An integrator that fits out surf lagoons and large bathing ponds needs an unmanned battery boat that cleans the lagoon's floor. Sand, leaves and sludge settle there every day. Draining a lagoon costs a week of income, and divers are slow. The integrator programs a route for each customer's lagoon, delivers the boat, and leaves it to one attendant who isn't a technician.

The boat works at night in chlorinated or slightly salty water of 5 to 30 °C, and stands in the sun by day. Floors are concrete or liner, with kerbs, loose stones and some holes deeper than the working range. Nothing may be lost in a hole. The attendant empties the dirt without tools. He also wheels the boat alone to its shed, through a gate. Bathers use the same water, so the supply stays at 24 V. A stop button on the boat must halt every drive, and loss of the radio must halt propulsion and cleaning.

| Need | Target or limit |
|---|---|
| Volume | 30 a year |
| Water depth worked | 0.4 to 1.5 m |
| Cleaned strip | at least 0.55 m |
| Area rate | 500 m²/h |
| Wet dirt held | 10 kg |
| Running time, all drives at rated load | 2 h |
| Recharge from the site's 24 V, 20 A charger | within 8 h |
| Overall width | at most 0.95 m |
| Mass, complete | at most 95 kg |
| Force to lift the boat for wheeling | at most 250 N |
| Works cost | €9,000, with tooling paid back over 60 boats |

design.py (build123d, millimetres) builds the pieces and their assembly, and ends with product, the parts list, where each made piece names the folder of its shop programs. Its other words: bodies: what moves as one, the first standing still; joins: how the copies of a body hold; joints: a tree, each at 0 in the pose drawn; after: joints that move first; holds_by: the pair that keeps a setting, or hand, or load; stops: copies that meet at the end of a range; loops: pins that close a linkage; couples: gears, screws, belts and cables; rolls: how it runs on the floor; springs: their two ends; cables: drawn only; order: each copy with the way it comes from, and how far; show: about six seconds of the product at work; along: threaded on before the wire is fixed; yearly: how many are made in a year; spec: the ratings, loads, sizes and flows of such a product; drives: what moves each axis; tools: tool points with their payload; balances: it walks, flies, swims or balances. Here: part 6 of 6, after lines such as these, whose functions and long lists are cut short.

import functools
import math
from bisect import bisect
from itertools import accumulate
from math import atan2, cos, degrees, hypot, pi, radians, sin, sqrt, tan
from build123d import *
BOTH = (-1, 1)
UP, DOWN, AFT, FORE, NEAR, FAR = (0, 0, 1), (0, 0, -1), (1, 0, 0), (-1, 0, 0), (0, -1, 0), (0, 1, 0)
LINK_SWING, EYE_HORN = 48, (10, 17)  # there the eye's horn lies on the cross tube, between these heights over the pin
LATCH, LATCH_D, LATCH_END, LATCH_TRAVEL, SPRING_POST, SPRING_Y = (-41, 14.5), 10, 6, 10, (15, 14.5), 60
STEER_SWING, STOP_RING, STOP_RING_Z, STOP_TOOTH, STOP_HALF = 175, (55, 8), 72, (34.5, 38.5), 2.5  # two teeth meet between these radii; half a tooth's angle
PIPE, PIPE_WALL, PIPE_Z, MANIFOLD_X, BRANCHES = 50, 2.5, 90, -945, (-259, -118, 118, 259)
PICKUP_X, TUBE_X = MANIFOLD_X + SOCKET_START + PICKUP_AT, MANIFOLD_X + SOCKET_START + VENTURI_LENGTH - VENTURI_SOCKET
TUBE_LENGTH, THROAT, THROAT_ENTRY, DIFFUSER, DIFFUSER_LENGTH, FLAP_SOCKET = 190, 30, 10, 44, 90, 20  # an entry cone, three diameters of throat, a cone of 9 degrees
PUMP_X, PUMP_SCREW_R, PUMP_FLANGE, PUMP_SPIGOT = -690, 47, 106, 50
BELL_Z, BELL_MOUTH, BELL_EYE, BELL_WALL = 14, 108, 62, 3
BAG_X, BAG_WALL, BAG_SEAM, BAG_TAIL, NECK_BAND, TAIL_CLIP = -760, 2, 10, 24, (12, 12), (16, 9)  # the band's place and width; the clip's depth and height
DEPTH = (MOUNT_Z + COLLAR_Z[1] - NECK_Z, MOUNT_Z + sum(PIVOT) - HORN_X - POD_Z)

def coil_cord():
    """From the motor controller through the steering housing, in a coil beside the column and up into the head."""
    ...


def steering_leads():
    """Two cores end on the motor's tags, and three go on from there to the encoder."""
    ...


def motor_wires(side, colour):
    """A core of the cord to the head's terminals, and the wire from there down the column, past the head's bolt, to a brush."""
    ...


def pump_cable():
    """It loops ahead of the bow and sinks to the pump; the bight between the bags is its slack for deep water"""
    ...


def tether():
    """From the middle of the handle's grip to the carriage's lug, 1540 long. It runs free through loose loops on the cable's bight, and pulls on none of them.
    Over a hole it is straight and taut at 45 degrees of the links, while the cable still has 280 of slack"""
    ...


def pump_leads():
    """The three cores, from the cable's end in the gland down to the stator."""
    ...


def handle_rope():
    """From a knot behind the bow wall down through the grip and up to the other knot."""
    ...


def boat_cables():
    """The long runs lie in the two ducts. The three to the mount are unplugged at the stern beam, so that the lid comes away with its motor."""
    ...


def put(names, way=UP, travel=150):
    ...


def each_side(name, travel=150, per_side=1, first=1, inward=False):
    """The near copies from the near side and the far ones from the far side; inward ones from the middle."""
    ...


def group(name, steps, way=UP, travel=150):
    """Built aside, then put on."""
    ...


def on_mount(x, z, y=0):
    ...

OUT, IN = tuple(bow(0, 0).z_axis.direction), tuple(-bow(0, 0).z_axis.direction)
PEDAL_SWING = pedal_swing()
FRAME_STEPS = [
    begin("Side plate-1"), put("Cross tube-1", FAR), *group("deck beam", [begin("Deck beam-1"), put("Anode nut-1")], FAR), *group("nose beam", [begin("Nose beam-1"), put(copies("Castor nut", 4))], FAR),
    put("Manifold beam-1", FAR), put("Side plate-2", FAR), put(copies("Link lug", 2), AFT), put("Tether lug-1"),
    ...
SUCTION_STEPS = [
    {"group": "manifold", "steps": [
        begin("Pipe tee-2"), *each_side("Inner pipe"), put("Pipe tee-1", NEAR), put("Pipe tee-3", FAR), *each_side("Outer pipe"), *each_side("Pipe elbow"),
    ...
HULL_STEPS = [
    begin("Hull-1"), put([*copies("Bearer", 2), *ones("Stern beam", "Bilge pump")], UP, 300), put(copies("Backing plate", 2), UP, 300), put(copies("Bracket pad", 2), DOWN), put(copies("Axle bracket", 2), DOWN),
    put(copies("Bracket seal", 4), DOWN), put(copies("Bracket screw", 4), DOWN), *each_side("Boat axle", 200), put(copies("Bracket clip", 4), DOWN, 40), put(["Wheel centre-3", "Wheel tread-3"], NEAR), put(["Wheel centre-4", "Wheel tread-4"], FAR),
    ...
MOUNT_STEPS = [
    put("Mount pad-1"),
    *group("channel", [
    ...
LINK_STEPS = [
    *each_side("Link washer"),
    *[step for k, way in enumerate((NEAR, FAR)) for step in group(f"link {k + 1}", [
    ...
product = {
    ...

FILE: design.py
    "stops": [{"joint": "pedal", "at": 0, "between": ["Latch bar-1", "Mount channel-1"]}, {"joint": "pedal", "at": PEDAL_SWING, "between": ["Latch bar-1", "Mount channel-1"]},
              {"joint": "stow", "at": 0, "between": ["Steering tub-1", "Mount channel-1"]}, {"joint": "stow", "at": 90, "between": ["Steering cover-1", "Pivot pin-2"]},
              {"joint": "depth", "at": DEPTH[0], "between": ["Head base-1", "Depth collar-1"]}, {"joint": "depth", "at": DEPTH[1], "between": ["Column-1", "Column key-1"]},
              *[{"joint": "steer", "at": side * STEER_SWING, "between": ["Stop ring-1", "Steering cover-1"]} for side in BOTH],
              {"joint": "lower pivot", "at": LINK_SWING, "between": ["Link eye-1", "Cross tube-1"]}],
    "springs": [{"copy": f"Latch spring-{k}", "from": ["latch", on_mount(LATCH[0] + LATCH_END / 2, LATCH[1], side * SPRING_Y)], "to": ["boat", on_mount(SPRING_POST[0] - 2.5, SPRING_POST[1], side * SPRING_Y)]}
                for k, side in enumerate(BOTH, 1)],
    # The propeller gives about 135 N at its rated torque and 240 N at its peak; the pump about 21 m3/h at 3 m through the four nozzles.
    # The sealed motors give their heat through barrel and can to the water.
    "drives": [{"joint": "propeller", "by": ["Pod magnet-1", "Armature-1"], "rated": 2.5, "peak": 4.5, "speed": 1800 * 6},
               {"joint": "steer", "by": ["Steering motor-1", "Steering motor shaft-1"], "rated": 5.4, "peak": 12, "speed": 30},
               {"joint": "pump", "by": ["Pump stator-1", "Pump rotor-1"], "rated": 1.25, "peak": 1.8, "speed": 3000 * 6}],

    "tools": [{"on": "Outlet tube-2", "at": [BAG_X + 230, 0, PIPE_Z], "payload_kg": 10}],
    "balances": True,  # the boat floats
    "rolls": {"along": list(FORE), "wheels": [["near wheel", "Wheel tread-1"], ["far wheel", "Wheel tread-2"], ["castor wheel", "Castor wheel-1"]]},
    # Battery rail, 25.6 V 80 A: two batteries in series, main fuse, isolator; 25 mm2 leads.
    # Live rail, 25.6 V, from the main fuse, ahead of the isolator, through the fuse block: bilge pump (3 A), charging socket (20 A).
    # Keyed rail, 25.6 V, from the contactor's input through the fuse block: controller board (5 A).
    # Drive rail, 25.6 V 80 A, behind the contactor: motor controller (40 A, two 16 mm2 leads by the stern connector and the deck), pump driver (30 A).
    # Logic rail, 5 V 2 A, from the converter on the controller board: microcontroller, route computer, radio, two satellite receivers, encoder, magnet switches.
    # Propeller motor, 24 A and 43 A for seconds: motor controller, coiled cord, head terminals, two wires down the column, brush plate; all 6 mm2.
    # Steering motor, 0.5 A and 1.2 A peak: bridge on the controller board, mount cable, motor controller's terminals, steering lead.
    # Steering encoder, absolute: steering lead, mount cable, input ANGLE of the controller board. The stops keep the column inside its one turn.
    # Depth switch and stow switch, in series from 5 V: head terminals, coiled cord, motor controller's terminals, mount cable, input DOWN of the controller board.
    # DOWN holds a second transistor in the contactor's coil: with the column raised, the mount tilted or a lead broken, the propeller has no supply.
    # Pump motor, 20 A and 28 A peak: pump driver, socket and plug on the bow, grey cable. No motor has a brake.
    # Satellite receiver in the head, a CAN node: head terminals, coiled cord, mount cable, controller board, route computer.
    # Heading receiver under the lid: a USB lead to the route computer. The line between the two antennas gives the heading to 0.6 degrees, whatever current flows.
    # Radio modem: a coaxial lead to the aerial, which stands above the water under the plastic hump.
    # Stop button: in series with the contactor's coil and the steering bridge, so that it cuts all three drives; the board drops the coil too.
    "cables": [*boat_cables(), *steering_leads(), coil_cord(), *motor_wires(-1, "red"), *motor_wires(1, "black"), pump_cable(), *pump_leads(), tether(), handle_rope()],
    "order": [*FRAME_STEPS, *SUCTION_STEPS, *group("boat", [*HULL_STEPS, *MOUNT_STEPS, *LINK_STEPS], UP, 300), *each_side("Link pin"), *[{"put": [f"Pin nut-{k}"], "path": [[0, inward, 0], [0, 0, 300]]} for k, inward in ((1, 30), (2, -30))], put("Pump plug-1", OUT)],
    "show": [{"move": {"propeller": 1800, "pump": 2880, "roll": 500}, "seconds": 2, "steady": True},
             {"move": {"steer": 100, "propeller": 2880, "pump": 4320, "roll": 650}, "seconds": 1.2},
             {"move": {"steer": -100, "propeller": 4320, "pump": 6480, "roll": 800}, "seconds": 1.6},
             {"move": {"steer": 0, "lower pivot": 24, "upper pivot": 24, "propeller": 5760, "pump": 8640, "roll": 1200}, "seconds": 1.8}],
    "spec": {"grams": 80000,
             "volts": 24,
             "flows": [{"of": "water", "bar": 0.4, "in": [PUMP_X, 0, BELL_Z + 12], "out": [TUBE_X + TUBE_LENGTH - 8, y, PIPE_Z], "bore": 14} for y in BRANCHES[1:3]]},
}
